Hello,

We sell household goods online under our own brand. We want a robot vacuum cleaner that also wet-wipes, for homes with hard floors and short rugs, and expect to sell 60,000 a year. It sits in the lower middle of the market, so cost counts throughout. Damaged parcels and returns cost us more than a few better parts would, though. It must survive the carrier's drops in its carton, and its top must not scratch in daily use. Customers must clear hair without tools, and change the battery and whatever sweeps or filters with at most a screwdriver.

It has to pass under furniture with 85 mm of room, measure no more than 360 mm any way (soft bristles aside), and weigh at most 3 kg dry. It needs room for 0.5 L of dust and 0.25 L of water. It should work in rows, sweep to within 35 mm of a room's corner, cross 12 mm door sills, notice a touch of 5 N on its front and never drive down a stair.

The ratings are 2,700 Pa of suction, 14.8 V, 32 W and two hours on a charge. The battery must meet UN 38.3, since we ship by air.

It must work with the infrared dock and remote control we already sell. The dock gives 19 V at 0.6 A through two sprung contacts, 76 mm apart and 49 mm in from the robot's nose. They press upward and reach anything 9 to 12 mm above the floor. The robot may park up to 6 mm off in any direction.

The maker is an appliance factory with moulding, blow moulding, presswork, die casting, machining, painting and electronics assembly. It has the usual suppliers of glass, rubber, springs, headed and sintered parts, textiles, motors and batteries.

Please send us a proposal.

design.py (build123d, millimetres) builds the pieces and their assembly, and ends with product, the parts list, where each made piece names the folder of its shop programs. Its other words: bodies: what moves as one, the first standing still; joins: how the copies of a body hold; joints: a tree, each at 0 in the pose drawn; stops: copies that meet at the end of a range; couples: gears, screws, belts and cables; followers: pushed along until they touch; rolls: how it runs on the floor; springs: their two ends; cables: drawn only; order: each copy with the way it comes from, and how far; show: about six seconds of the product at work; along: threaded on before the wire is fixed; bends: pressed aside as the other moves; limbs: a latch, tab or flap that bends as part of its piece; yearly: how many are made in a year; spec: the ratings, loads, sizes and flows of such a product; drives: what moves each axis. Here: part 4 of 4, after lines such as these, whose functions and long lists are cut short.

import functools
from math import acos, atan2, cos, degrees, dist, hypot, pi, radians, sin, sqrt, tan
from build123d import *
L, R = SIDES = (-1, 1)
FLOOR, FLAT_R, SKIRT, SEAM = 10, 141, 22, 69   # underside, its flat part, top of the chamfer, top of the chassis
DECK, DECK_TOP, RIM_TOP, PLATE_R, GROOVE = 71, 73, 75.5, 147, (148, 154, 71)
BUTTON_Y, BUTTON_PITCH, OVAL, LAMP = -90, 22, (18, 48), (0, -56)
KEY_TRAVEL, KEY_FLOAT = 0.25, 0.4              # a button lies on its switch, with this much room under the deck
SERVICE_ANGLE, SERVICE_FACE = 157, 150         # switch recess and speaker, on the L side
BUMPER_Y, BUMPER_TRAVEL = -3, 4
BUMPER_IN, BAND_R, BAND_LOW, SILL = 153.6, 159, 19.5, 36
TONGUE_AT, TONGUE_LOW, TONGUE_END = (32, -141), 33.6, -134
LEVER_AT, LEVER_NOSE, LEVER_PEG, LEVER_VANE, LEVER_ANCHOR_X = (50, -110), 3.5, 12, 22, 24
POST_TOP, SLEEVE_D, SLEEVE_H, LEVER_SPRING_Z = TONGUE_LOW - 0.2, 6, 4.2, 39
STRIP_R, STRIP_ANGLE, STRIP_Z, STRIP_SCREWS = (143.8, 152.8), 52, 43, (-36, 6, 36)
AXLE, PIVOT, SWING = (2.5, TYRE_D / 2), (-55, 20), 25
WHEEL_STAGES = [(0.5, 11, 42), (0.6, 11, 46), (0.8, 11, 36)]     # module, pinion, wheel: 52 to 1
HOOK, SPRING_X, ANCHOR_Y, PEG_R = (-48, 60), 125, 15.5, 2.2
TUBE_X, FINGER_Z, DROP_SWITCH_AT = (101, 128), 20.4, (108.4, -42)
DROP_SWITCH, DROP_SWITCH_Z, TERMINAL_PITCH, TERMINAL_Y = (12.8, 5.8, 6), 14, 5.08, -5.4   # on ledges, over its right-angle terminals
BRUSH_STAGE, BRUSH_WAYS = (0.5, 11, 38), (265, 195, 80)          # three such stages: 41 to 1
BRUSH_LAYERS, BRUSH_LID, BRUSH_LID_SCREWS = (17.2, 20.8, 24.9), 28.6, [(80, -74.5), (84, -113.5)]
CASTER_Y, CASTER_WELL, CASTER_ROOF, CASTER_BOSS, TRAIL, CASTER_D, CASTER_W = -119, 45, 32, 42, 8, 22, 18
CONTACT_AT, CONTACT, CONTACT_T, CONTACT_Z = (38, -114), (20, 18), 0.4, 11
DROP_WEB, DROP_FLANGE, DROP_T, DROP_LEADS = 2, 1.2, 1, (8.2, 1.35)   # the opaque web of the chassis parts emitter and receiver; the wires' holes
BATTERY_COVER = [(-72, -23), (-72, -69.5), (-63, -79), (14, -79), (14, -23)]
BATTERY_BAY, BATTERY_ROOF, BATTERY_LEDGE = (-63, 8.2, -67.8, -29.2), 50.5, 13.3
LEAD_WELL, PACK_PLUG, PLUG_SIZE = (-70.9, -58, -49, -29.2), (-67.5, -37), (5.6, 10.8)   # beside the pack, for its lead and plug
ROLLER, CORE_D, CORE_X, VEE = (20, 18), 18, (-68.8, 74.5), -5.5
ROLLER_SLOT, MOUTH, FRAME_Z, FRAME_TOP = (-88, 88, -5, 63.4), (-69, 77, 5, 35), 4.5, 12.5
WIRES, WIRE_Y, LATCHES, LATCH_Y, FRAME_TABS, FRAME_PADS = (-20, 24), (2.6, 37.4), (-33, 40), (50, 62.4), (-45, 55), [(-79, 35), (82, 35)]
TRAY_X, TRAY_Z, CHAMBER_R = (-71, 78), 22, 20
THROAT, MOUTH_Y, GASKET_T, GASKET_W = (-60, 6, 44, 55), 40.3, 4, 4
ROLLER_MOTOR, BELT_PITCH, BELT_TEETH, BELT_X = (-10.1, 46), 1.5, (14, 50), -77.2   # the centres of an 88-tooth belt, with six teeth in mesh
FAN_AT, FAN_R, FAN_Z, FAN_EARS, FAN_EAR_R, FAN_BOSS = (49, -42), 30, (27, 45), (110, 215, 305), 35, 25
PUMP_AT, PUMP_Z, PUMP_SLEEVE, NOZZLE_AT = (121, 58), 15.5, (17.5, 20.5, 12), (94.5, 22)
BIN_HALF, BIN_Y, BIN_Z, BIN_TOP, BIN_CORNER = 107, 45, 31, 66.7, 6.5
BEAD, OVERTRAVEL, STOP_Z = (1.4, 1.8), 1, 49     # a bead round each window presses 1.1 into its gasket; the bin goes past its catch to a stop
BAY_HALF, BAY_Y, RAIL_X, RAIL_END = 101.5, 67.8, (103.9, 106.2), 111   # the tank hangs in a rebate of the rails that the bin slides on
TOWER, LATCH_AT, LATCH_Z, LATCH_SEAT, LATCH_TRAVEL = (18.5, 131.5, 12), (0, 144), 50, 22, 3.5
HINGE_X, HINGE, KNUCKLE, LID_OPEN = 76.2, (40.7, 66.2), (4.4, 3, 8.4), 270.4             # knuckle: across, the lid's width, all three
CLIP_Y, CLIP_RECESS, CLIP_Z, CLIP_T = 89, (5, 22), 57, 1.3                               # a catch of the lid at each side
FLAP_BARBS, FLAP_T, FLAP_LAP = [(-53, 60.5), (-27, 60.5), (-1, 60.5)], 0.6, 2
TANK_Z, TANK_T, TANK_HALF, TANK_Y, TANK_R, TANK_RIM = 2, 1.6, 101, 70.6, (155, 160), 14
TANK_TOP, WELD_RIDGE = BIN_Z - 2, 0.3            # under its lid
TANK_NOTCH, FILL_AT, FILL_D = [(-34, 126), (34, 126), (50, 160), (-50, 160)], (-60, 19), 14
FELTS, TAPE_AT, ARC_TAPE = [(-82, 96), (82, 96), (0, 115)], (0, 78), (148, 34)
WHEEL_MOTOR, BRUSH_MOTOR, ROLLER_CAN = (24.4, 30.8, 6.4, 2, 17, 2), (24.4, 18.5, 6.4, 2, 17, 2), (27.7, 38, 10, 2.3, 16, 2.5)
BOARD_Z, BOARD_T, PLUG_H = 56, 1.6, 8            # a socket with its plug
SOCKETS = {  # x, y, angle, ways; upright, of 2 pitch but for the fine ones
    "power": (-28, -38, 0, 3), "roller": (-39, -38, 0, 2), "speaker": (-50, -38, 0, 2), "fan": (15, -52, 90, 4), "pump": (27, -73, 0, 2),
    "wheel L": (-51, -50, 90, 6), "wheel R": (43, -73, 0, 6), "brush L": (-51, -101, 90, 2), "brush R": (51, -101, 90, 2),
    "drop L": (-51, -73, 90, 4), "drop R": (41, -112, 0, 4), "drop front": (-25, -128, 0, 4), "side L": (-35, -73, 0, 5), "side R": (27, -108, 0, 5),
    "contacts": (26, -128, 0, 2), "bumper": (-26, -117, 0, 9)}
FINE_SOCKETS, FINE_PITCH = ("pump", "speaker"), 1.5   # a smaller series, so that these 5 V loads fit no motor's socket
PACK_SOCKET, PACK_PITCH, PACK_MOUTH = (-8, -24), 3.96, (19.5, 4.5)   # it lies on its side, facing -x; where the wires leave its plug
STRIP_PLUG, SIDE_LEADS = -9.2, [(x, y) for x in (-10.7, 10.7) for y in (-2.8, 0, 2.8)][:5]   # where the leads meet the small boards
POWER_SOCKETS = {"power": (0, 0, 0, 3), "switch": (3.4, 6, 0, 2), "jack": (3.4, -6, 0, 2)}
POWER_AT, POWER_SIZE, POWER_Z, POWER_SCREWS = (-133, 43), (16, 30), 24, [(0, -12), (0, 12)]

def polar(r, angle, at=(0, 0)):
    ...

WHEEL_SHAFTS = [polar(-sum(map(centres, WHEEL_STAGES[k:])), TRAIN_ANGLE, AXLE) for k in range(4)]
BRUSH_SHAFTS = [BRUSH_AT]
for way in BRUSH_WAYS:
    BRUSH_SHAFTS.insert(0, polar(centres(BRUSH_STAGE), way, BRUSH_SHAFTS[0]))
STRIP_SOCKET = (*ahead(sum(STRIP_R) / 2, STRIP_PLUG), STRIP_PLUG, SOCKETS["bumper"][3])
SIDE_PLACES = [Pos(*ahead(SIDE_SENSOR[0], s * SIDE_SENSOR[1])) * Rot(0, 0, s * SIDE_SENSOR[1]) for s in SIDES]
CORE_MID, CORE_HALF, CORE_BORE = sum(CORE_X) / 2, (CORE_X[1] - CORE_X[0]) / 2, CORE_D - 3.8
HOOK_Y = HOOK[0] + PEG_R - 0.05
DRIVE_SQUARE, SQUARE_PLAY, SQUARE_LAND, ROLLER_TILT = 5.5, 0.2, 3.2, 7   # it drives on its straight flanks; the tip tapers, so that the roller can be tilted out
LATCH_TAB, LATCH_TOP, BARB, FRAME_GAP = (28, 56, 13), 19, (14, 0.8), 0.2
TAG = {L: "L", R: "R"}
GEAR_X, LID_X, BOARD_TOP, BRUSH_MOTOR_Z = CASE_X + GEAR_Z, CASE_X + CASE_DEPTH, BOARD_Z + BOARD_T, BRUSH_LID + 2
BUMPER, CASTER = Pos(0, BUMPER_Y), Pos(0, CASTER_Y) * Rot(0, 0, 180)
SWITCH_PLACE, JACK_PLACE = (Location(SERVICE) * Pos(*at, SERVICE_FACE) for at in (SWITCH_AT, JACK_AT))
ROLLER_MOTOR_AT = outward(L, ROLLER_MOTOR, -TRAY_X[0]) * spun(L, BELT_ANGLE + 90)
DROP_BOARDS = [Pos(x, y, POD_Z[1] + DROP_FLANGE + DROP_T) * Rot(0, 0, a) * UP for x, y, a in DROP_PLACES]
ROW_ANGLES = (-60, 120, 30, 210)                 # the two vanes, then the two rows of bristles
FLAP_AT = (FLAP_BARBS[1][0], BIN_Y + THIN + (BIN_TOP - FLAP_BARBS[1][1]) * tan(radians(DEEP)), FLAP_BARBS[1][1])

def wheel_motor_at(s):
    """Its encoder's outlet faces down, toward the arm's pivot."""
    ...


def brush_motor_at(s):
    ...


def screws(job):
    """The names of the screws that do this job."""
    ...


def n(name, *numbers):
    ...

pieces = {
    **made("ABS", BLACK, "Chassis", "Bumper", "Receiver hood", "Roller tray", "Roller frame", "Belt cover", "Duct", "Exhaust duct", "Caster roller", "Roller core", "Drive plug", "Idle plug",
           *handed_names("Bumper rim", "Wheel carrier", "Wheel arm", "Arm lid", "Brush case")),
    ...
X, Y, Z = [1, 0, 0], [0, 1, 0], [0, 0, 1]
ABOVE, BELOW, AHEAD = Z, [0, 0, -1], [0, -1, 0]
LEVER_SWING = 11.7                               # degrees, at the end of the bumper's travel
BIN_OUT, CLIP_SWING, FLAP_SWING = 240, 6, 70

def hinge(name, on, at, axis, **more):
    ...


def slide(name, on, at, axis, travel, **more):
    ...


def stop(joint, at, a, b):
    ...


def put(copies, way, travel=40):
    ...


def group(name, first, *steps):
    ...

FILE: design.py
def lead(d, colours, *stations):
    """A round bundle of cores through points (x, y, z) on the frame, or (body, x, y, z). A list gives each core a point of its own; two lists in a row are a plug."""
    colours, cores, split = colours.split(), [], [isinstance(q, list) for q in stations]
    rows = [q if own else [q] * len(colours) for q, own in zip(stations, split)]
    spots = [sum((Vector(q[-3:]) for q in row), Vector()) / len(row) for row in rows]
    legs = [(b - a).normalized() * (100 if split[k] and split[k + 1] else 1) for k, (a, b) in enumerate(zip(spots, spots[1:]))]
    ways = [(a + b).normalized() for a, b in zip(legs[:1] + legs, legs + legs[-1:])]
    sides, radius = [Vector(0.8, 0.6, 0)], d / 2 / sin(pi / len(colours)) if len(colours) > 1 else 0
    for way in ways:
        sides.append((sides[-1] - way * sides[-1].dot(way)).normalized())
    for k, colour in enumerate(colours):
        u, v = polar(radius, 360 * k / len(colours))
        path = [Vector(row[k][-3:]) + (side * u + way.cross(side) * v) * (not own) for row, own, side, way in zip(rows, split, sides[1:], ways)]
        cores.append({"d": d, "finish": colour if colour == "clear" else f"{colour} plastic",
                      "through": [[row[k][0] if len(row[k]) == 4 else "frame", [round(c, 1) for c in at], [round(c, 2) for c in way]] for row, at, way in zip(rows, path, ways)]})
    return cores


def tags(place, *points, body="frame"):
    return [(body, *(place * Pos(*q)).position) for q in points]


def motor_tags(place, can, body="frame"):
    return tags(place, *((0, s * 8, -can[1] - 3.1) for s in SIDES), body=body)


def plug(board, socket, pins=None, body="frame", pitch=2):
    """The cores at the pins of an upright socket, and at the top of its plug."""
    x, y, angle, ways = socket
    return [tags(board, *((*polar(pitch * (pin - (ways + 1) / 2), angle, (x, y)), BOARD_T + z) for pin in pins or range(1, ways + 1)), body=body) for z in (0.3, PLUG_H)]


def plugged(name, d, colours, *stations, pins=None):
    """A lead from a socket of the main board."""
    return lead(d, colours, *plug(Pos(0, 0, BOARD_Z), SOCKETS[name], pins, pitch=FINE_PITCH if name in FINE_SOCKETS else 2), *stations)


bodies = {
    "frame": n("Chassis"),
    "bumper": n("Bumper") + n("Window") + n("End window", 1, 2) + n("Cushion") + n("Bumper rim L") + n("Bumper rim R") + n("Sensor strip") + n("Receiver hood") + n("Side board", 1, 2)
    + screws("rim") + screws("strip") + screws("hood") + screws("side boards"),
    "caster": n("Caster body") + n("Caster stem") + n("Caster ring") + n("Caster axle"),
    "caster roller": n("Caster roller"),
    "roller": n("Roller core") + n("Vane", 1, 2) + n("Bristle row", 1, 2) + n("Drive plug") + n("Idle plug") + n("Idle pin") + n("Roller pulley") + n("Drive bearing inner") + n("Idle bearing inner"),
    "roller rotor": n("Roller rotor") + n("Motor pulley"),
    "fan": n("Impeller"),
    "bin": n("Bin") + n("Lid pin", 1, 2) + n("Inlet flap") + n("Filter cap") + n("HEPA filter") + n("Foam filter") + n("Latch spring"),
    "bin lid": n("Bin lid") + n("Bin seal"),
    "tank": n("Tank") + n("Tank lid") + n("Fill plug") + n("Air valve") + n("Felt pad", 1, 2, 3) + n("Hook strip") + n("Hook arc", 1, 2),
    "bin latch": n("Bin latch") + n("Latch washer") + screws("bin latch"),
}
BIN_DRAWN = {"bin latch": -LATCH_TRAVEL, "bin": BIN_OUT}
joints = [
    slide("bumper", "frame", (0, TONGUE_AT[1], SILL), Y, [0, BUMPER_TRAVEL - 0.1]),   # a hit on one side also yaws it in its slots
    hinge("caster", "frame", (0, CASTER_Y, CASTER_ROOF), Z),
    hinge("caster roller", "caster", (0, CASTER_Y - TRAIL, CASTER_D / 2), X),
    hinge("roller", "frame", (CORE_MID, *ROLLER), X),
    hinge("roller rotor", "frame", (TRAY_X[0], *ROLLER_MOTOR), X),
    hinge("fan", "frame", (*FAN_AT, FAN_Z[0]), Z),
    slide("bin", "frame", (0, 100, BIN_Z), Y, [-OVERTRAVEL, BIN_OUT], comes_out=True, after={"bin latch": -LATCH_TRAVEL}, holds_by=["Bin latch-1", "Upper shell-1"]),
    slide("bin latch", "bin", (*LATCH_AT, LATCH_SEAT), Z, [-LATCH_TRAVEL, 0]),
    hinge("bin lid", "bin", (0, *HINGE), X, range=[0, LID_OPEN], after={**BIN_DRAWN, "lid catch L": CLIP_SWING, "lid catch R": CLIP_SWING}, holds_by=["Bin lid-1", "Bin-1"], lifted=True),   # the bin is emptied off the floor
    slide("tank", "frame", (0, 100, TANK_TOP), Y, [0, 120], comes_out=True, after=BIN_DRAWN, holds_by=["Air valve-1", "Air nozzle-1"]),   # the latched bin's tower also stands behind it
]
stops = [stop("bumper", 0, "Bumper-1", "Sleeve-1"), stop("bumper", BUMPER_TRAVEL - 0.1, "Bumper-1", "Sleeve-2"), stop("bin", -OVERTRAVEL, "Bin-1", "Upper shell-1"),
         stop("tank", 0, "Tank-1", "Chassis-1"), stop("bin lid", 0, "Bin lid-1", "Bin-1"), stop("bin lid", LID_OPEN, "Bin lid-1", "Bin-1"),
         stop("bin latch", 0, "Latch washer-1", "Bin-1"), stop("bin latch", -LATCH_TRAVEL, "Bin latch-1", "Bin-1")]
FLAP_ROOT = THROAT[3] + 2 - FLAP_AT[2]
limbs = [{"name": "inlet flap", "of": "Inlet flap-1", "box": [[-40, -22, -1], [40, FLAP_ROOT, 0.5]], "at": [FLAP_AT[0], FLAP_AT[1] + FLAP_T / 2, FLAP_AT[2] + FLAP_ROOT], "axis": X, "range": [0, FLAP_SWING]},
         *({"name": f"lid catch {TAG[s]}", "of": "Bin lid-1", "box": [[s * BIN_HALF - 3, CLIP_Y - 8, CLIP_Z - 5], [s * BIN_HALF + 3, CLIP_Y + 8, BIN_TOP - 0.5]],
            "at": [s * (BIN_HALF - CLIP_T / 2), CLIP_Y, BIN_TOP - 0.5], "axis": [0, -s, 0], "range": [0, CLIP_SWING], "after": BIN_DRAWN} for s in SIDES)]
couples = [{"follows": "roller rotor", "drive": "roller", "between": ["Motor pulley-1", "Roller pulley-1"], "belt": "Belt-1"}]
drives = [{"joint": "roller", "by": ["Roller motor-1", "Roller rotor-1"], "rated": 0.045, "peak": 0.18, "speed": 7200},
          {"joint": "fan", "by": ["Blower-1", "Impeller-1"], "rated": 0.008, "peak": 0.012, "speed": 108000}]
springs = [{"copy": "Latch spring-1", "from": ["bin", [*LATCH_AT, LATCH_SEAT]], "to": ["bin latch", [*LATCH_AT, LATCH_Z]]}]
followers, modules = [], []
joins = [
    *([a, b, "glue"] for b, many in {
        "Upper shell-1": n("Top plate") + n("Light guide"), "Bumper-1": n("Window") + n("End window", 1, 2) + n("Cushion"), "Chassis-1": n("Speaker") + n("Drop lens", *range(1, 7)),
        "Roller core-1": n("Vane", 1, 2) + n("Bristle row", 1, 2) + n("Drive plug") + n("Idle plug"), "Roller frame-1": n("Frame pad", 1, 2) + n("Guard wire", 1, 2),
        "Blower-1": n("Fan gasket"), "Duct-1": n("Duct gasket"), "Roller tray-1": n("Throat gasket"), "Tank-1": n("Air valve") + n("Felt pad", 1, 2, 3) + n("Hook strip") + n("Hook arc", 1, 2),
        **{f"Drop lens-{2 * k}": n("Drop board", k) for k in (1, 2, 3)}}.items() for a in many),
    *([a, b, "press"] for b, many in {
        "Chassis-1": n("Pump sleeve") + n("Air nozzle"), "Pump sleeve-1": n("Pump"),
        "Caster body-1": n("Caster stem") + n("Caster axle"), "Roller rotor-1": n("Motor pulley"), "Belt plate-1": n("Drive bearing outer"), "Drive bearing inner-1": n("Roller pulley"),
        "Idle pin-1": n("Idle plug") + n("Idle bearing inner"), "End cap-1": n("Idle bearing outer"),
        "Roller frame-1": n("Lip"), "Bin lid-1": n("Bin seal"), "Bin-1": n("Lid pin", 1, 2) + n("Inlet flap") + n("Filter cap"), "Tank-1": n("Fill plug")}.items() for a in many),
    *([a, "Main board-1", "solder"] for a in n("Light gate", 1, 2) + n("Key switch", 1, 2)),
    *([a, "Chassis-1", "stake"] for a in n("Charging plate", 1, 2)),
    *([a, "Chassis-1", "snap"] for a in n("Frame latch", 1, 2) + n("Main switch") + n("Battery plug")),
    ["Tank lid-1", "Tank-1", "weld"],            # ultrasonic
]

for k, s in enumerate(SIDES, 1):
    tag, out, inward = TAG[s], [s, 0, 0], [-s, 0, 0]
    arm, wheel, brush, lever = (f"{name} {tag}" for name in ("arm", "wheel", "brush", "lever"))
    key = ("home button", "start button")[k - 1]
    case, lid, carrier, well, cap, finger = (f"{name} {tag}-1" for name in ("Wheel arm", "Arm lid", "Wheel carrier", "Brush case", "Brush lid", "Bumper lever"))
    pair, tufts = (2 * k - 1, 2 * k), n("Tuft", 3 * k - 2, 3 * k - 1, 3 * k)
    wheel_train = {f"wheel rotor {tag}": f"Motor pinion-{k}", f"first gear {tag}": f"First gear-{k}", f"second gear {tag}": f"Second gear-{k}", wheel: f"Axle gear-{k}"}
    brush_train = {f"brush rotor {tag}": f"Motor pinion-{k + 2}", f"upper idler {tag}": f"Brush idler-{pair[0]}", f"lower idler {tag}": f"Brush idler-{pair[1]}", brush: f"Brush gear-{k}"}
    bodies |= {name: [gear] for name, gear in (wheel_train | brush_train).items()}
    bodies[f"wheel rotor {tag}"] += n("Wheel rotor", k)
    bodies[f"brush rotor {tag}"] += n("Brush rotor", k)
    bodies[wheel] += n("Axle", k) + n("Wheel hub", k) + n("Tyre", k)
    bodies[brush] += n("Brush shaft", k) + n("Brush hub", k) + tufts + screws(brush)
    bodies |= {arm: [case, lid, *n("Wheel motor", k), *n("Wheel gear pin", *pair), *n("Bush", *pair), *screws(f"wheel motor {tag}"), *screws(f"arm lid {tag}")],
               f"drop plunger {tag}": n("Drop plunger", k), lever: [finger], key: n("Button", k) + n("Key plunger", k)}
    joints += [
        hinge(arm, "frame", (s * sum(TUBE_X) / 2, *PIVOT), X, range=[-SWING, 0], lifted=True),
        *(hinge(name, arm, (s * GEAR_X, *at), X) for name, at in zip(wheel_train, WHEEL_SHAFTS)),
        *(hinge(name, "frame", (s * x, y, BRUSH_LAYERS[1]), [0, 0, -s]) for name, (x, y) in zip(brush_train, BRUSH_SHAFTS)),
        # what holds this plunger and the key's is the return spring inside each bought switch
        slide(f"drop plunger {tag}", "frame", (s * DROP_SWITCH_AT[0], DROP_SWITCH_AT[1], FINGER_Z), Z, [-0.8, 0], holds_by=[f"Drop switch-{k}", f"Drop plunger-{k}"]),
        hinge(lever, "frame", (s * LEVER_AT[0], LEVER_AT[1], SILL), [0, 0, -s], range=[0, LEVER_SWING]),
        # above 0 the button lifts off its plunger, which stays in the switch
        slide(key, "frame", (0, BUTTON_Y + s * BUTTON_PITCH / 2, DECK), Z, [-KEY_TRAVEL, KEY_FLOAT], holds_by=[f"Key switch-{k}", f"Key plunger-{k}"])]
    stops += [stop(arm, 0, case, "Chassis-1"), stop(arm, -SWING, case, carrier), stop(key, KEY_FLOAT, f"Button-{k}", "Upper shell-1"), stop(key, -KEY_TRAVEL, f"Key plunger-{k}", f"Key switch-{k}")]
    for train, stages in ((wheel_train, WHEEL_STAGES), (brush_train, [BRUSH_STAGE] * 3)):
        names = list(train)
        couples += [{"follows": a, "drive": b, "ratio": -stage[2] / stage[1], "between": [train[a], train[b]]} for a, b, stage in list(zip(names, names[1:], stages))[::-1]]
    followers += [{"joint": lever, "between": [finger, "Bumper-1"], "toward": -1}, {"joint": f"drop plunger {tag}", "between": [f"Drop plunger-{k}", case], "toward": 1}]
    drives += [{"joint": wheel, "by": [f"Wheel motor-{k}", f"Wheel rotor-{k}"], "rated": 0.15, "peak": 0.6, "speed": 450},
               {"joint": brush, "by": [f"Brush motor-{k}", f"Brush rotor-{k}"], "rated": 0.035, "peak": 0.12, "speed": 900}]
    peg_y = LEVER_AT[1] + LEVER_PEG
    springs += [{"copy": f"Wheel spring-{k}", "from": ["frame", [s * SPRING_X, ANCHOR_Y, HOOK[1]]], "to": [arm, [s * SPRING_X, HOOK_Y, HOOK[1]]]},
                {"copy": f"Lever spring-{k}", "from": ["frame", [s * (LEVER_ANCHOR_X + 1.73), peg_y, LEVER_SPRING_Z]], "to": [lever, [s * (LEVER_AT[0] - 1.17), peg_y, LEVER_SPRING_Z]]}]
    # shafts and pins are knurled and the tyre is keyed; the plain bushes carry no torque, and are shut in by a shoulder and a gear or hub
    joins += [[a, b, "press"] for b, many in {
        case: n("Bush", pair[0]), lid: n("Bush", pair[1]), carrier: n("Pivot pin", k), well: n("Bush", k + 4),
        f"Axle-{k}": n("Axle gear", k) + n("Wheel hub", k), f"Wheel hub-{k}": n("Tyre", k), f"Wheel rotor-{k}": n("Motor pinion", k), f"Brush rotor-{k}": n("Motor pinion", k + 2),
        f"Brush shaft-{k}": n("Brush gear", k)}.items() for a in many]
    joins += [[f"Drop switch-{k}", carrier, "glue"], *([tuft, f"Brush hub-{k}", "overmould"] for tuft in tufts)]
    modules += [
        group(f"axle {tag}", f"Axle-{k}", put(f"Axle gear-{k}", out, 20)),
        group(f"lid {tag}", lid, put(f"Bush-{pair[1]}", inward, 10)),
        group(wheel, f"Wheel hub-{k}", put(f"Tyre-{k}", inward, 25)),
        group(arm, case, put(f"Bush-{pair[0]}", inward, 10), put(n("Wheel gear pin", *pair), out, 20), put(n("Wheel motor", k) + n("Wheel rotor", k), inward, 30),
              put(screws(f"wheel motor {tag}"), out, 15), put(f"Motor pinion-{k}", out, 15), put(f"@axle {tag}", out), put(f"First gear-{k}", out, 20), put(f"Second gear-{k}", out, 20),
              put(f"@lid {tag}", out, 15), put(screws(f"arm lid {tag}"), out, 15), put(f"@{wheel}", inward, 25)),
        group(f"wheel module {tag}", carrier, put(n("Drop switch", k) + n("Drop plunger", k), ABOVE, 20), put(f"@{arm}", ABOVE), put(f"Pivot pin-{k}", out)),
        group(f"brush motor {tag}", cap, put(n("Brush motor", k) + n("Brush rotor", k), ABOVE, 15), put(screws(f"brush motor {tag}"), BELOW, 10), put(f"Motor pinion-{k + 2}", BELOW, 10)),
        group(f"brush drive {tag}", well, put(f"Bush-{k + 4}", ABOVE, 20), put(n("Brush gear pin", *pair), ABOVE, 20), put(f"Brush shaft-{k}", BELOW, 30), put(f"Brush gear-{k}", ABOVE, 20),
              put(f"Brush idler-{pair[1]}", ABOVE, 20), put(f"Brush idler-{pair[0]}", ABOVE, 20), put(f"@brush motor {tag}", ABOVE, 15), put(screws(f"brush lid {tag}"), ABOVE, 25)),
        group(f"side brush {tag}", tufts, {"put": [f"Brush hub-{k}"], "in_place": "poured"})]

LEFT = [-1, 0, 0]
SERVICE_WAY = [*polar(1, SERVICE_ANGLE), 0]
order = [
    *modules,
    group("end cap", "End cap-1", put(["Idle bearing outer-1", "Idle bearing inner-1"], LEFT, 10)),
    group("roller", "Roller core-1", *(put(name, [0, *polar(1, a)], 20) for name, a in zip(n("Vane", 1, 2) + n("Bristle row", 1, 2), ROW_ANGLES)),
          put("Drive plug-1", LEFT, 15), put("Idle plug-1", X, 15), put("Idle pin-1", X, 15), put("@end cap", X, 15)),
    group("belt drive", "Belt plate-1", put(["Drive bearing outer-1", "Drive bearing inner-1"], LEFT, 10), put(["Roller motor-1", "Roller rotor-1"], X, 20), put(screws("roller motor"), LEFT, 15),
          put("Motor pulley-1", LEFT, 10), put("Roller pulley-1", LEFT, 25), {"put": ["Belt-1"], "in_place": "wound"}),   # laid on before the motor is drawn into its pilot
    group("roller module", "Roller tray-1", put("@belt drive", LEFT, 60), put("Belt cover-1", LEFT, 20), put(screws("belt cover"), LEFT, 20), put("Throat gasket-1", Y, 10)),
    group("frame", "Roller frame-1", put(n("Guard wire", 1, 2), BELOW, 15), put("Lip-1", BELOW, 10), put(n("Frame pad", 1, 2), BELOW, 10), put(n("Frame latch", 1, 2), ABOVE, 20), put(screws("frame latches"), ABOVE, 15)),
    group("blower", ["Blower-1", "Impeller-1"], put(n("Grommet", 1, 2, 3), ABOVE, 25), put(n("Spacer", 1, 2, 3), ABOVE, 25), put("Fan gasket-1", ABOVE, 10)),
    group("duct", "Duct-1", put("Duct gasket-1", Y, 10)),
    group("board", "Main board-1", put(n("Light gate", 1, 2), BELOW, 10), *(put(n("Key switch", k) + n("Key plunger", k), ABOVE, 10) for k in (1, 2))),
    group("bumper", "Bumper-1", put("Window-1", AHEAD, 140), put("End window-1", LEFT, 10), put("End window-2", X, 10), put("Cushion-1", AHEAD, 160)),
    group("shell", "Upper shell-1", put("Light guide-1", BELOW, 15), put("Top plate-1", ABOVE, 10)),
    group("caster", "Caster body-1", put("Caster roller-1", BELOW, 30), put("Caster axle-1", LEFT), put("Caster stem-1", ABOVE, 15), put("Caster ring-1", ABOVE, 10)),
    group("bin lid", "Bin lid-1", put("Bin seal-1", BELOW, 10)),
    group("tank", "Tank-1", put("Tank lid-1", ABOVE, 10), put(["Fill plug-1", "Air valve-1"], AHEAD, 15), put(n("Felt pad", 1, 2, 3) + n("Hook strip") + n("Hook arc", 1, 2), BELOW, 10)),
    group("bin", "Bin-1", {"put": ["Inlet flap-1"], "path": [[0, 6, 0], [0, 0, 35]]}, put("Latch spring-1", ABOVE, 50),
          put("Bin latch-1", ABOVE, 55), put("Latch washer-1", BELOW, 25), put(screws("bin latch"), BELOW, 30), put("HEPA filter-1", ABOVE), put("Foam filter-1", ABOVE),
          put("Filter cap-1", ABOVE, 15), put("@bin lid", ABOVE, 20), put("Lid pin-1", LEFT), put("Lid pin-2", X)),
    group("body", "Chassis-1",
          put(n("Charging plate", 1, 2), BELOW, 15), put(n("Drop lens", *range(1, 7)), ABOVE, 60), put(n("Drop board", 1, 2, 3), ABOVE, 50),
          put("Power board-1", ABOVE, 50), put(screws("power board"), ABOVE, 50), put(["Main switch-1", "Charging jack-1"], SERVICE_WAY, 30),
          put("Jack nut-1", [-v for v in SERVICE_WAY], 16), put("Speaker-1", ABOVE, 30), put("Battery plug-1", BELOW, 50),
          put("@roller module", ABOVE, 70), put(screws("tray"), ABOVE, 50),
          *(step for tag in TAG.values() for step in (
              put(f"@brush drive {tag}", BELOW, 55), put(screws(f"brush case {tag}"), BELOW, 25),
              put(f"@wheel module {tag}", BELOW, 75), put(screws(f"wheel cover {tag}"), BELOW, 20), put(screws(f"carrier {tag}"), ABOVE, 50))),
          put(n("Wheel spring", 1, 2), ABOVE, 20),
          put("@blower", ABOVE, 60), put(screws("blower"), ABOVE, 50), put("@duct", ABOVE, 30), put(screws("duct"), ABOVE, 25),
          put("Exhaust duct-1", ABOVE, 50), put(screws("exhaust"), ABOVE, 50),
          put("Pump sleeve-1", ABOVE, 60), put("Pump-1", ABOVE, 60), put("Air nozzle-1", Y, 20),
          put("@bumper", AHEAD, 170), put(n("Sleeve", 1, 2), ABOVE, 45), put(screws("tongues"), ABOVE, 50), put("Bumper rim L-1", BELOW, 25), put("Bumper rim R-1", BELOW, 25), put(screws("rim"), BELOW, 25),
          put(n("Sensor strip") + n("Side board", 1, 2), ABOVE), put("Receiver hood-1", ABOVE), put(screws("strip") + screws("side boards") + screws("hood"), ABOVE),
          put(["Bumper lever L-1", "Bumper lever R-1"], ABOVE, 45), put(n("Sleeve", 3, 4), ABOVE, 45), put(screws("levers"), ABOVE, 50), put(n("Lever spring", 1, 2), ABOVE),
          put("@board", ABOVE, 30), put(screws("main board"), ABOVE, 25), put(n("Button", 1, 2), ABOVE, 15), put("@shell", ABOVE, 50), put(screws("shell"), BELOW, 70),
          put("@caster", BELOW, 50), put("@tank", Y, 130)),
    {"put": ["@bin"]},
    {**put("@body", AHEAD, 130), "aside": {name: [0, 0, -LATCH_TRAVEL] for name in bodies["bin latch"]}},
    put("Battery-1", BELOW, 55),
    {"put": ["Battery cover-1"], "turn": {"at": [0, BATTERY_COVER[0][1], FLOOR], "axis": X, "angle": 30}, "from": [0, -0.87, -0.5], "travel": 30}, put(screws("battery cover"), BELOW, 20),
    {"put": ["@roller"], "turn": {"at": [CORE_X[0], ROLLER[0], ROLLER[1] - 2], "axis": Y, "angle": ROLLER_TILT}, "path": [[5.8, 0, -0.7], [0, 0, -40]]},
    {"put": ["@frame"], "turn": {"at": [0, ROLLER_SLOT[2] + FRAME_GAP, FLOOR], "axis": X, "angle": -35}, "path": [[0, 2.4, -3], [0, 0, -30]]},
    *(step for tag in TAG.values() for step in (put(f"@side brush {tag}", BELOW, 15), put(screws(f"brush {tag}"), BELOW, 15))),
]

PLATE_TABS = [(CONTACT_AT[0], CONTACT_AT[1] - 7.5, CONTACT_Z + 2.5), (-CONTACT_AT[0], CONTACT_AT[1] + 7.5, CONTACT_Z + 2.5)]
POWER_BOARD, OVER = Pos(*POWER_AT, POWER_Z), BOARD_TOP + PLUG_H + 3.2   # the leads turn over their plugs, under a deck without ribs


def pack_row(reach):
    return [(PACK_SOCKET[0] - reach, PACK_SOCKET[1] - k * PACK_PITCH, BOARD_TOP + PACK_MOUTH[1] * (reach > 0) + 0.3) for k in (-1, 0, 1)]


def pack_plug_row(z):
    return [(PACK_PLUG[0], PACK_PLUG[1] - 3 * k, BATTERY_ROOF + z) for k in (-1, 0, 1)]


def left_lane(shift):
    """Over the roller motor, down between the belt cover and the wheel housing, and through the notch of the bin's rail."""
    return [(x, y + shift, z) for x, y, z in ((-58, -12, 65.5), (-80, -8, 65))] + [(x + shift, y, z) for x, y, z in ((-92, 2, 54), (-92, 18, 32), (-91.5, 38, 28))] + [
        (x, y + shift, 27.8) for x, y in ((-97, 46.5), (-111, 47))]


def drop_holes(k, end):
    """The two wires at one end of a drop board: emitter at 1, receiver at -1."""
    return tags(DROP_BOARDS[k], *((end * DROP_LEADS[0], s * DROP_LEADS[1], -0.1) for s in SIDES))


# Rails: pack 14.8 V, 2.2 A in use and 6 A with every drive at its peak: an 8.5 A plug, 18 AWG cores, a 10 A socket, then at once a 6.3 A fuse.
#   Behind the fuse, a 12 A MOSFET switches the motor rail; the main switch carries only its gate current ("power").
#   19 V 0.6 A from the plates ("contacts") or the jack ("power") feeds a stand-alone charger: 0.59 A to 16.7 V, with the pack's thermistor, also for a pack that has cut off.
#   5 V 1 A from a step-down converter (pump, amplifier); 3.3 V 0.5 A from a linear regulator (processor, radio, gyroscope, sensors).
# Wheel motors, limited to 0.7 A (0.6 N m at the wheel): an H-bridge each, with Hall encoder and drop switch on the same plug ("wheel L", "wheel R").
#   Both drop switches face the same way, and are wired at their common (toward -x) and normally open (middle) terminals.
# Roller motor, limited to 2 A: an H-bridge whose shunt the processor reads, behind a 1.1 A resettable fuse ("roller").
# Side brush motors 0.4 A: a low-side MOSFET each, with flyback diode, a shunt that the processor reads, and a 0.14 A resettable fuse ("brush L", "brush R").
#   The L motor's leads are crossed, so that the two brushes turn against each other and both sweep inward.
# Pump 0.1 A: a low-side MOSFET ("pump"). Blower 1.4 A: pack voltage, speed command and speed signal ("fan"). Speaker: class D amplifier ("speaker").
# Drop sensors, wall sensors and dock receivers: "drop L", "drop R", "drop front", "side L", "side R", "bumper"; light gates and keys are soldered on the main board.
#   One MOSFET pulses all infrared emitters, so that daylight is subtracted and nothing burns in sleep.
# There is no brake or stop button: the main switch cuts all drives, and a dropped wheel halts them.
PAIR, SIGNAL = "red black", "red yellow black"
TO_FRONT_DROP = [(-24, -132.5, OVER), (-21.5, -139.5, 63), (-19, -139.5, 48), (-15, -141.5, 39)]
cables = [
    *lead(1.8, SIGNAL, pack_row(0), pack_row(6), pack_row(PACK_MOUTH[0]), (-43, -25, 63), (-57, -30.5, 67.3), (-65.5, -35.5, 65.5), pack_plug_row(9), pack_plug_row(7.1)),
    *lead(1.8, SIGNAL, pack_plug_row(-16.1), pack_plug_row(-19), *((PACK_PLUG[0], y, z) for y, z in ((-35.5, 22), (-40, 16.5), (-45.5, 22), (-46, 35))), (-62.5, -45.5, 44)),
    *plugged("power", 1.1, "orange yellow black", (-30, -33.5, OVER), (-39, -19, 67.5), *left_lane(0), (-119, 45.5, 33), (-124, 44, 41), (-130.5, 43, 41), *plug(POWER_BOARD, POWER_SOCKETS["power"])[::-1]),
    *plugged("speaker", 0.9, PAIR, (-50, -33.5, OVER), (-47, -22, OVER), *left_lane(2.6), (-119, 49, 33), (-124, 44, 49), (-134, 40.5, 55), (-142, 42.9, 55)),
    *lead(1.1, "orange black", *plug(POWER_BOARD, POWER_SOCKETS["switch"]), (-127.5, 51, 38.5), (-120, 54.5, 40), (-113, 59, 37), tags(SWITCH_PLACE, (0, -2.5, -16.1), (0, 2.5, -16.1))),
    *lead(1.1, PAIR, *plug(POWER_BOARD, POWER_SOCKETS["jack"]), (-128.5, 38, 42), (-124, 49, 47), (-114, 62, 46), (-111.5, 72, 40), tags(JACK_PLACE, (0, -2, -16.1), (0, 2, -16.1))),
    *plugged("contacts", 1.1, "red", (28, -131.5, OVER), (38, -134, 60), (46, -128, 42), (44, -126, 25), PLATE_TABS[0], pins=[1]),
    *plugged("contacts", 1.1, "black", (31, -130, OVER), (40, -131.5, 59), (36, -120, 49), (20, -105, 47), (-14, -105, 46), (-33, -108, 28), PLATE_TABS[1], pins=[2]),
    *plugged("drop front", 0.8, "red white", *TO_FRONT_DROP, (-6, -144.5, 37.5), (5, -147, 35), drop_holes(0, 1), pins=(1, 2)),
    *plugged("drop front", 0.8, "yellow black", *TO_FRONT_DROP, (-9.5, -147, 33.5), drop_holes(0, -1), pins=(3, 4)),
    *plugged("bumper", 0.8, "red black white orange yellow green blue grey brown", (-23, -121, OVER), (-9, -133, 67), (-8, -142, 65), (-15, -148.5, 63),
             *plug(BUMPER * Pos(0, 0, STRIP_Z), STRIP_SOCKET, body="bumper")[::-1]),
    *plugged("fan", 1.1, "red black blue yellow", (19, -50.5, OVER), (24.5, -45, 63), (24, -36, 52), (16.5, -30, 46), (15.5, -31, 34), (18, -34, 24), (24, -37, 21), (32.2, -39, 21)),
    *plugged("roller", 1.3, PAIR, (-38, -33.5, OVER), (-30, -17, 67.5), (-23, -8, 61), (-21, -9, 51), motor_tags(ROLLER_MOTOR_AT, ROLLER_CAN)),
    *plugged("pump", 0.9, PAIR, (31, -77, OVER), (54, -78, 66), (60, -77.5, 50), (58, -75, 28), (61, -66, 17), (73, -48, 15), (77, -27, 17), (88, -19, 19), (92.8, -8, 19), (92.8, 20, 22), (92.5, 38, 25.3),
             (96, 43.4, 25.5), (105, 45.5, 25.5), (113, 44, 27), (124, 44, 31), (133, 49, 33), (134, 56, 32.5), (130.1, 58, 32)),
    *lead(3, "clear", (*PUMP_AT, PUMP_Z + 39), (120, 56, 62.5), (115, 47.5, 62.5), (113.5, 46.5, 48), (113.5, 47.5, 35), (109, 50, 27), (101, 51.5, 26), (95.8, 55.5, 23),
          (NOZZLE_AT[0], BAY_Y - 7, NOZZLE_AT[1])),
]
for k, (s, tag) in enumerate(TAG.items()):
    def side(*points):
        return [(s * x, y, z) for x, y, z in points]

    def along_rim(z):
        """Outside the screw well and the wheel housing, behind the bumper's window."""
        return side((100, -92, z + 12), *((*polar(r, a - 90, (0, BUMPER_Y)), z + up) for r, a, up in ((147.5, 54, 5), (150, 61, 1), (151.2, 68, 0))))

    arm, motor_at, side_board = f"arm {tag}", wheel_motor_at(s), BUMPER * Pos(0, 0, STRIP_Z + BOARD_T + 0.1) * SIDE_PLACES[k]
    to_wheel = (*(side((55.5, -50, OVER)) if s == L else side((47, -69.5, OVER), (65, -63, 67))), *side((73, -51, 60)))
    to_arm = (*to_wheel, *side((75, -63, 44), (75, -63, 22), (80, PIVOT[0], PIVOT[1] - 2)))   # a loop round the pivot's axis, so that the arm swings without pulling on it
    to_drop = (*(side((55.5, -74, OVER), (78, -82, 64)) if s == L else side((45, -109.5, OVER), (76, -106, 64))), *along_rim(48), *side((143, -46, 44), (141, -42, 35)))
    to_side = (*(side((38, -77, OVER), (50, -81, OVER), (76, -85, 67.5)) if s == L else side((31, -105.5, OVER), (47, -106, OVER), (76, -103, 67.5))), *along_rim(52), *side((144, -45, 54)))
    cables += [
        *plugged(f"wheel {tag}", 1.1, PAIR, *to_arm, *(motor_tags(motor_at * Pos(below, 0), WHEEL_MOTOR, arm) for below in (2, 0)), pins=(1, 2)),
        *plugged(f"wheel {tag}", 0.8, "red black yellow", *to_arm, *tags(motor_at, *((below, 0, -WHEEL_MOTOR[1] - 4) for below in (15, 9.6)), body=arm), pins=(3, 4, 5)),
        *plugged(f"wheel {tag}", 0.8, "black green", *to_wheel, *side((78.5, -59, 46), (80, -59, 27), (86, -52, 16), (94, -48.6, 13.9), (99.5, -48.7, 13.7)),
                 [(s * DROP_SWITCH_AT[0] + j * TERMINAL_PITCH, DROP_SWITCH_AT[1] + TERMINAL_Y - 0.1, DROP_SWITCH_Z - 1.2) for j in (-1, 0)], pins=(4, 6)),
        *plugged(f"brush {tag}", 1, PAIR, *side((55.5, -100, OVER), (74, -92, 62)), motor_tags(brush_motor_at(s), BRUSH_MOTOR)[::s]),
        *plugged(f"drop {tag}", 0.8, "red white", *to_drop, *side((141, -35, 31), (142, -24, 31)), drop_holes(k + 1, 1), pins=(1, 2)),
        *plugged(f"drop {tag}", 0.8, "yellow black", *to_drop, drop_holes(k + 1, -1), pins=(3, 4))]
    for colours, pins in (("red black blue", (1, 2, 3)), ("white yellow", (4, 5))):
        holes = [SIDE_LEADS[pin - 1] for pin in pins]
        rear = side((141.5, -30, 58), (144, -14, 57)) if s * holes[0][0] > 0 else side((144.5, -35, 54))
        cables += plugged(f"side {tag}", 0.8, colours, *to_side, *rear, *(tags(side_board, *((*q, z) for q in holes), body="bumper") for z in (3, 0)), pins=pins)

product = {
    "name": "Robot vacuum cleaner with mop tank", "yearly": 60000,
    "pieces": pieces, "bodies": bodies, "joins": joins, "joints": joints, "stops": stops, "couples": couples, "followers": followers, "springs": springs, "limbs": limbs, "drives": drives,
    "bends": [[f"Tuft-{3 * k + j}", f"{name}-{k + 1}"] for k in (0, 1) for j in (1, 2, 3) for name in ("Tyre", "Wheel hub")] + [["Bin seal-1", "Bin-1"]],
    "cables": cables, "order": order,
    "rolls": {"along": AHEAD, "wheels": [["wheel L", "Tyre-1"], ["wheel R", "Tyre-2"], ["caster roller", "Caster roller-1"]]},
    "show": [
        {"move": {"start button": -KEY_TRAVEL}, "seconds": 0.3},
        {"move": {"start button": 0, "roll": 300, "caster": 180, "brush L": 1080, "brush R": 1080, "roller": 2880, "fan": 7200}, "seconds": 2.5, "steady": True},
        {"move": {"bumper": BUMPER_TRAVEL - 0.1, "brush L": 1200, "brush R": 1200, "roller": 3240, "fan": 8100}, "seconds": 0.4, "steady": True},
        {"move": {"bumper": 0, "roll": 150, "caster": 360, "brush L": 1800, "brush R": 1800, "roller": 4680, "fan": 11700}, "seconds": 1.4, "steady": True},
        {"move": {"bin latch": -LATCH_TRAVEL}, "seconds": 0.3},
        {"move": {"bin": 90}, "seconds": 1.1}],
    "spec": {"size": [320, 320, 76], "grams": 2400, "volts": 14.8, "watts": 32, "run_hours": 2,
             "flows": [{"of": "air", "bar": 0.027, "in": [0, WIRE_Y[1] - 3, FRAME_Z + 1], "out": [*FAN_AT, FAN_Z[1] + 1], "open": {"inlet flap": FLAP_SWING}, "bore": 4},
                       {"of": "water", "bar": 0.01, "in": [FILL_AT[0], TANK_Y + 10, FILL_AT[1]], "out": [*FELTS[2], TANK_Z + 0.5], "bore": 1}]},
}
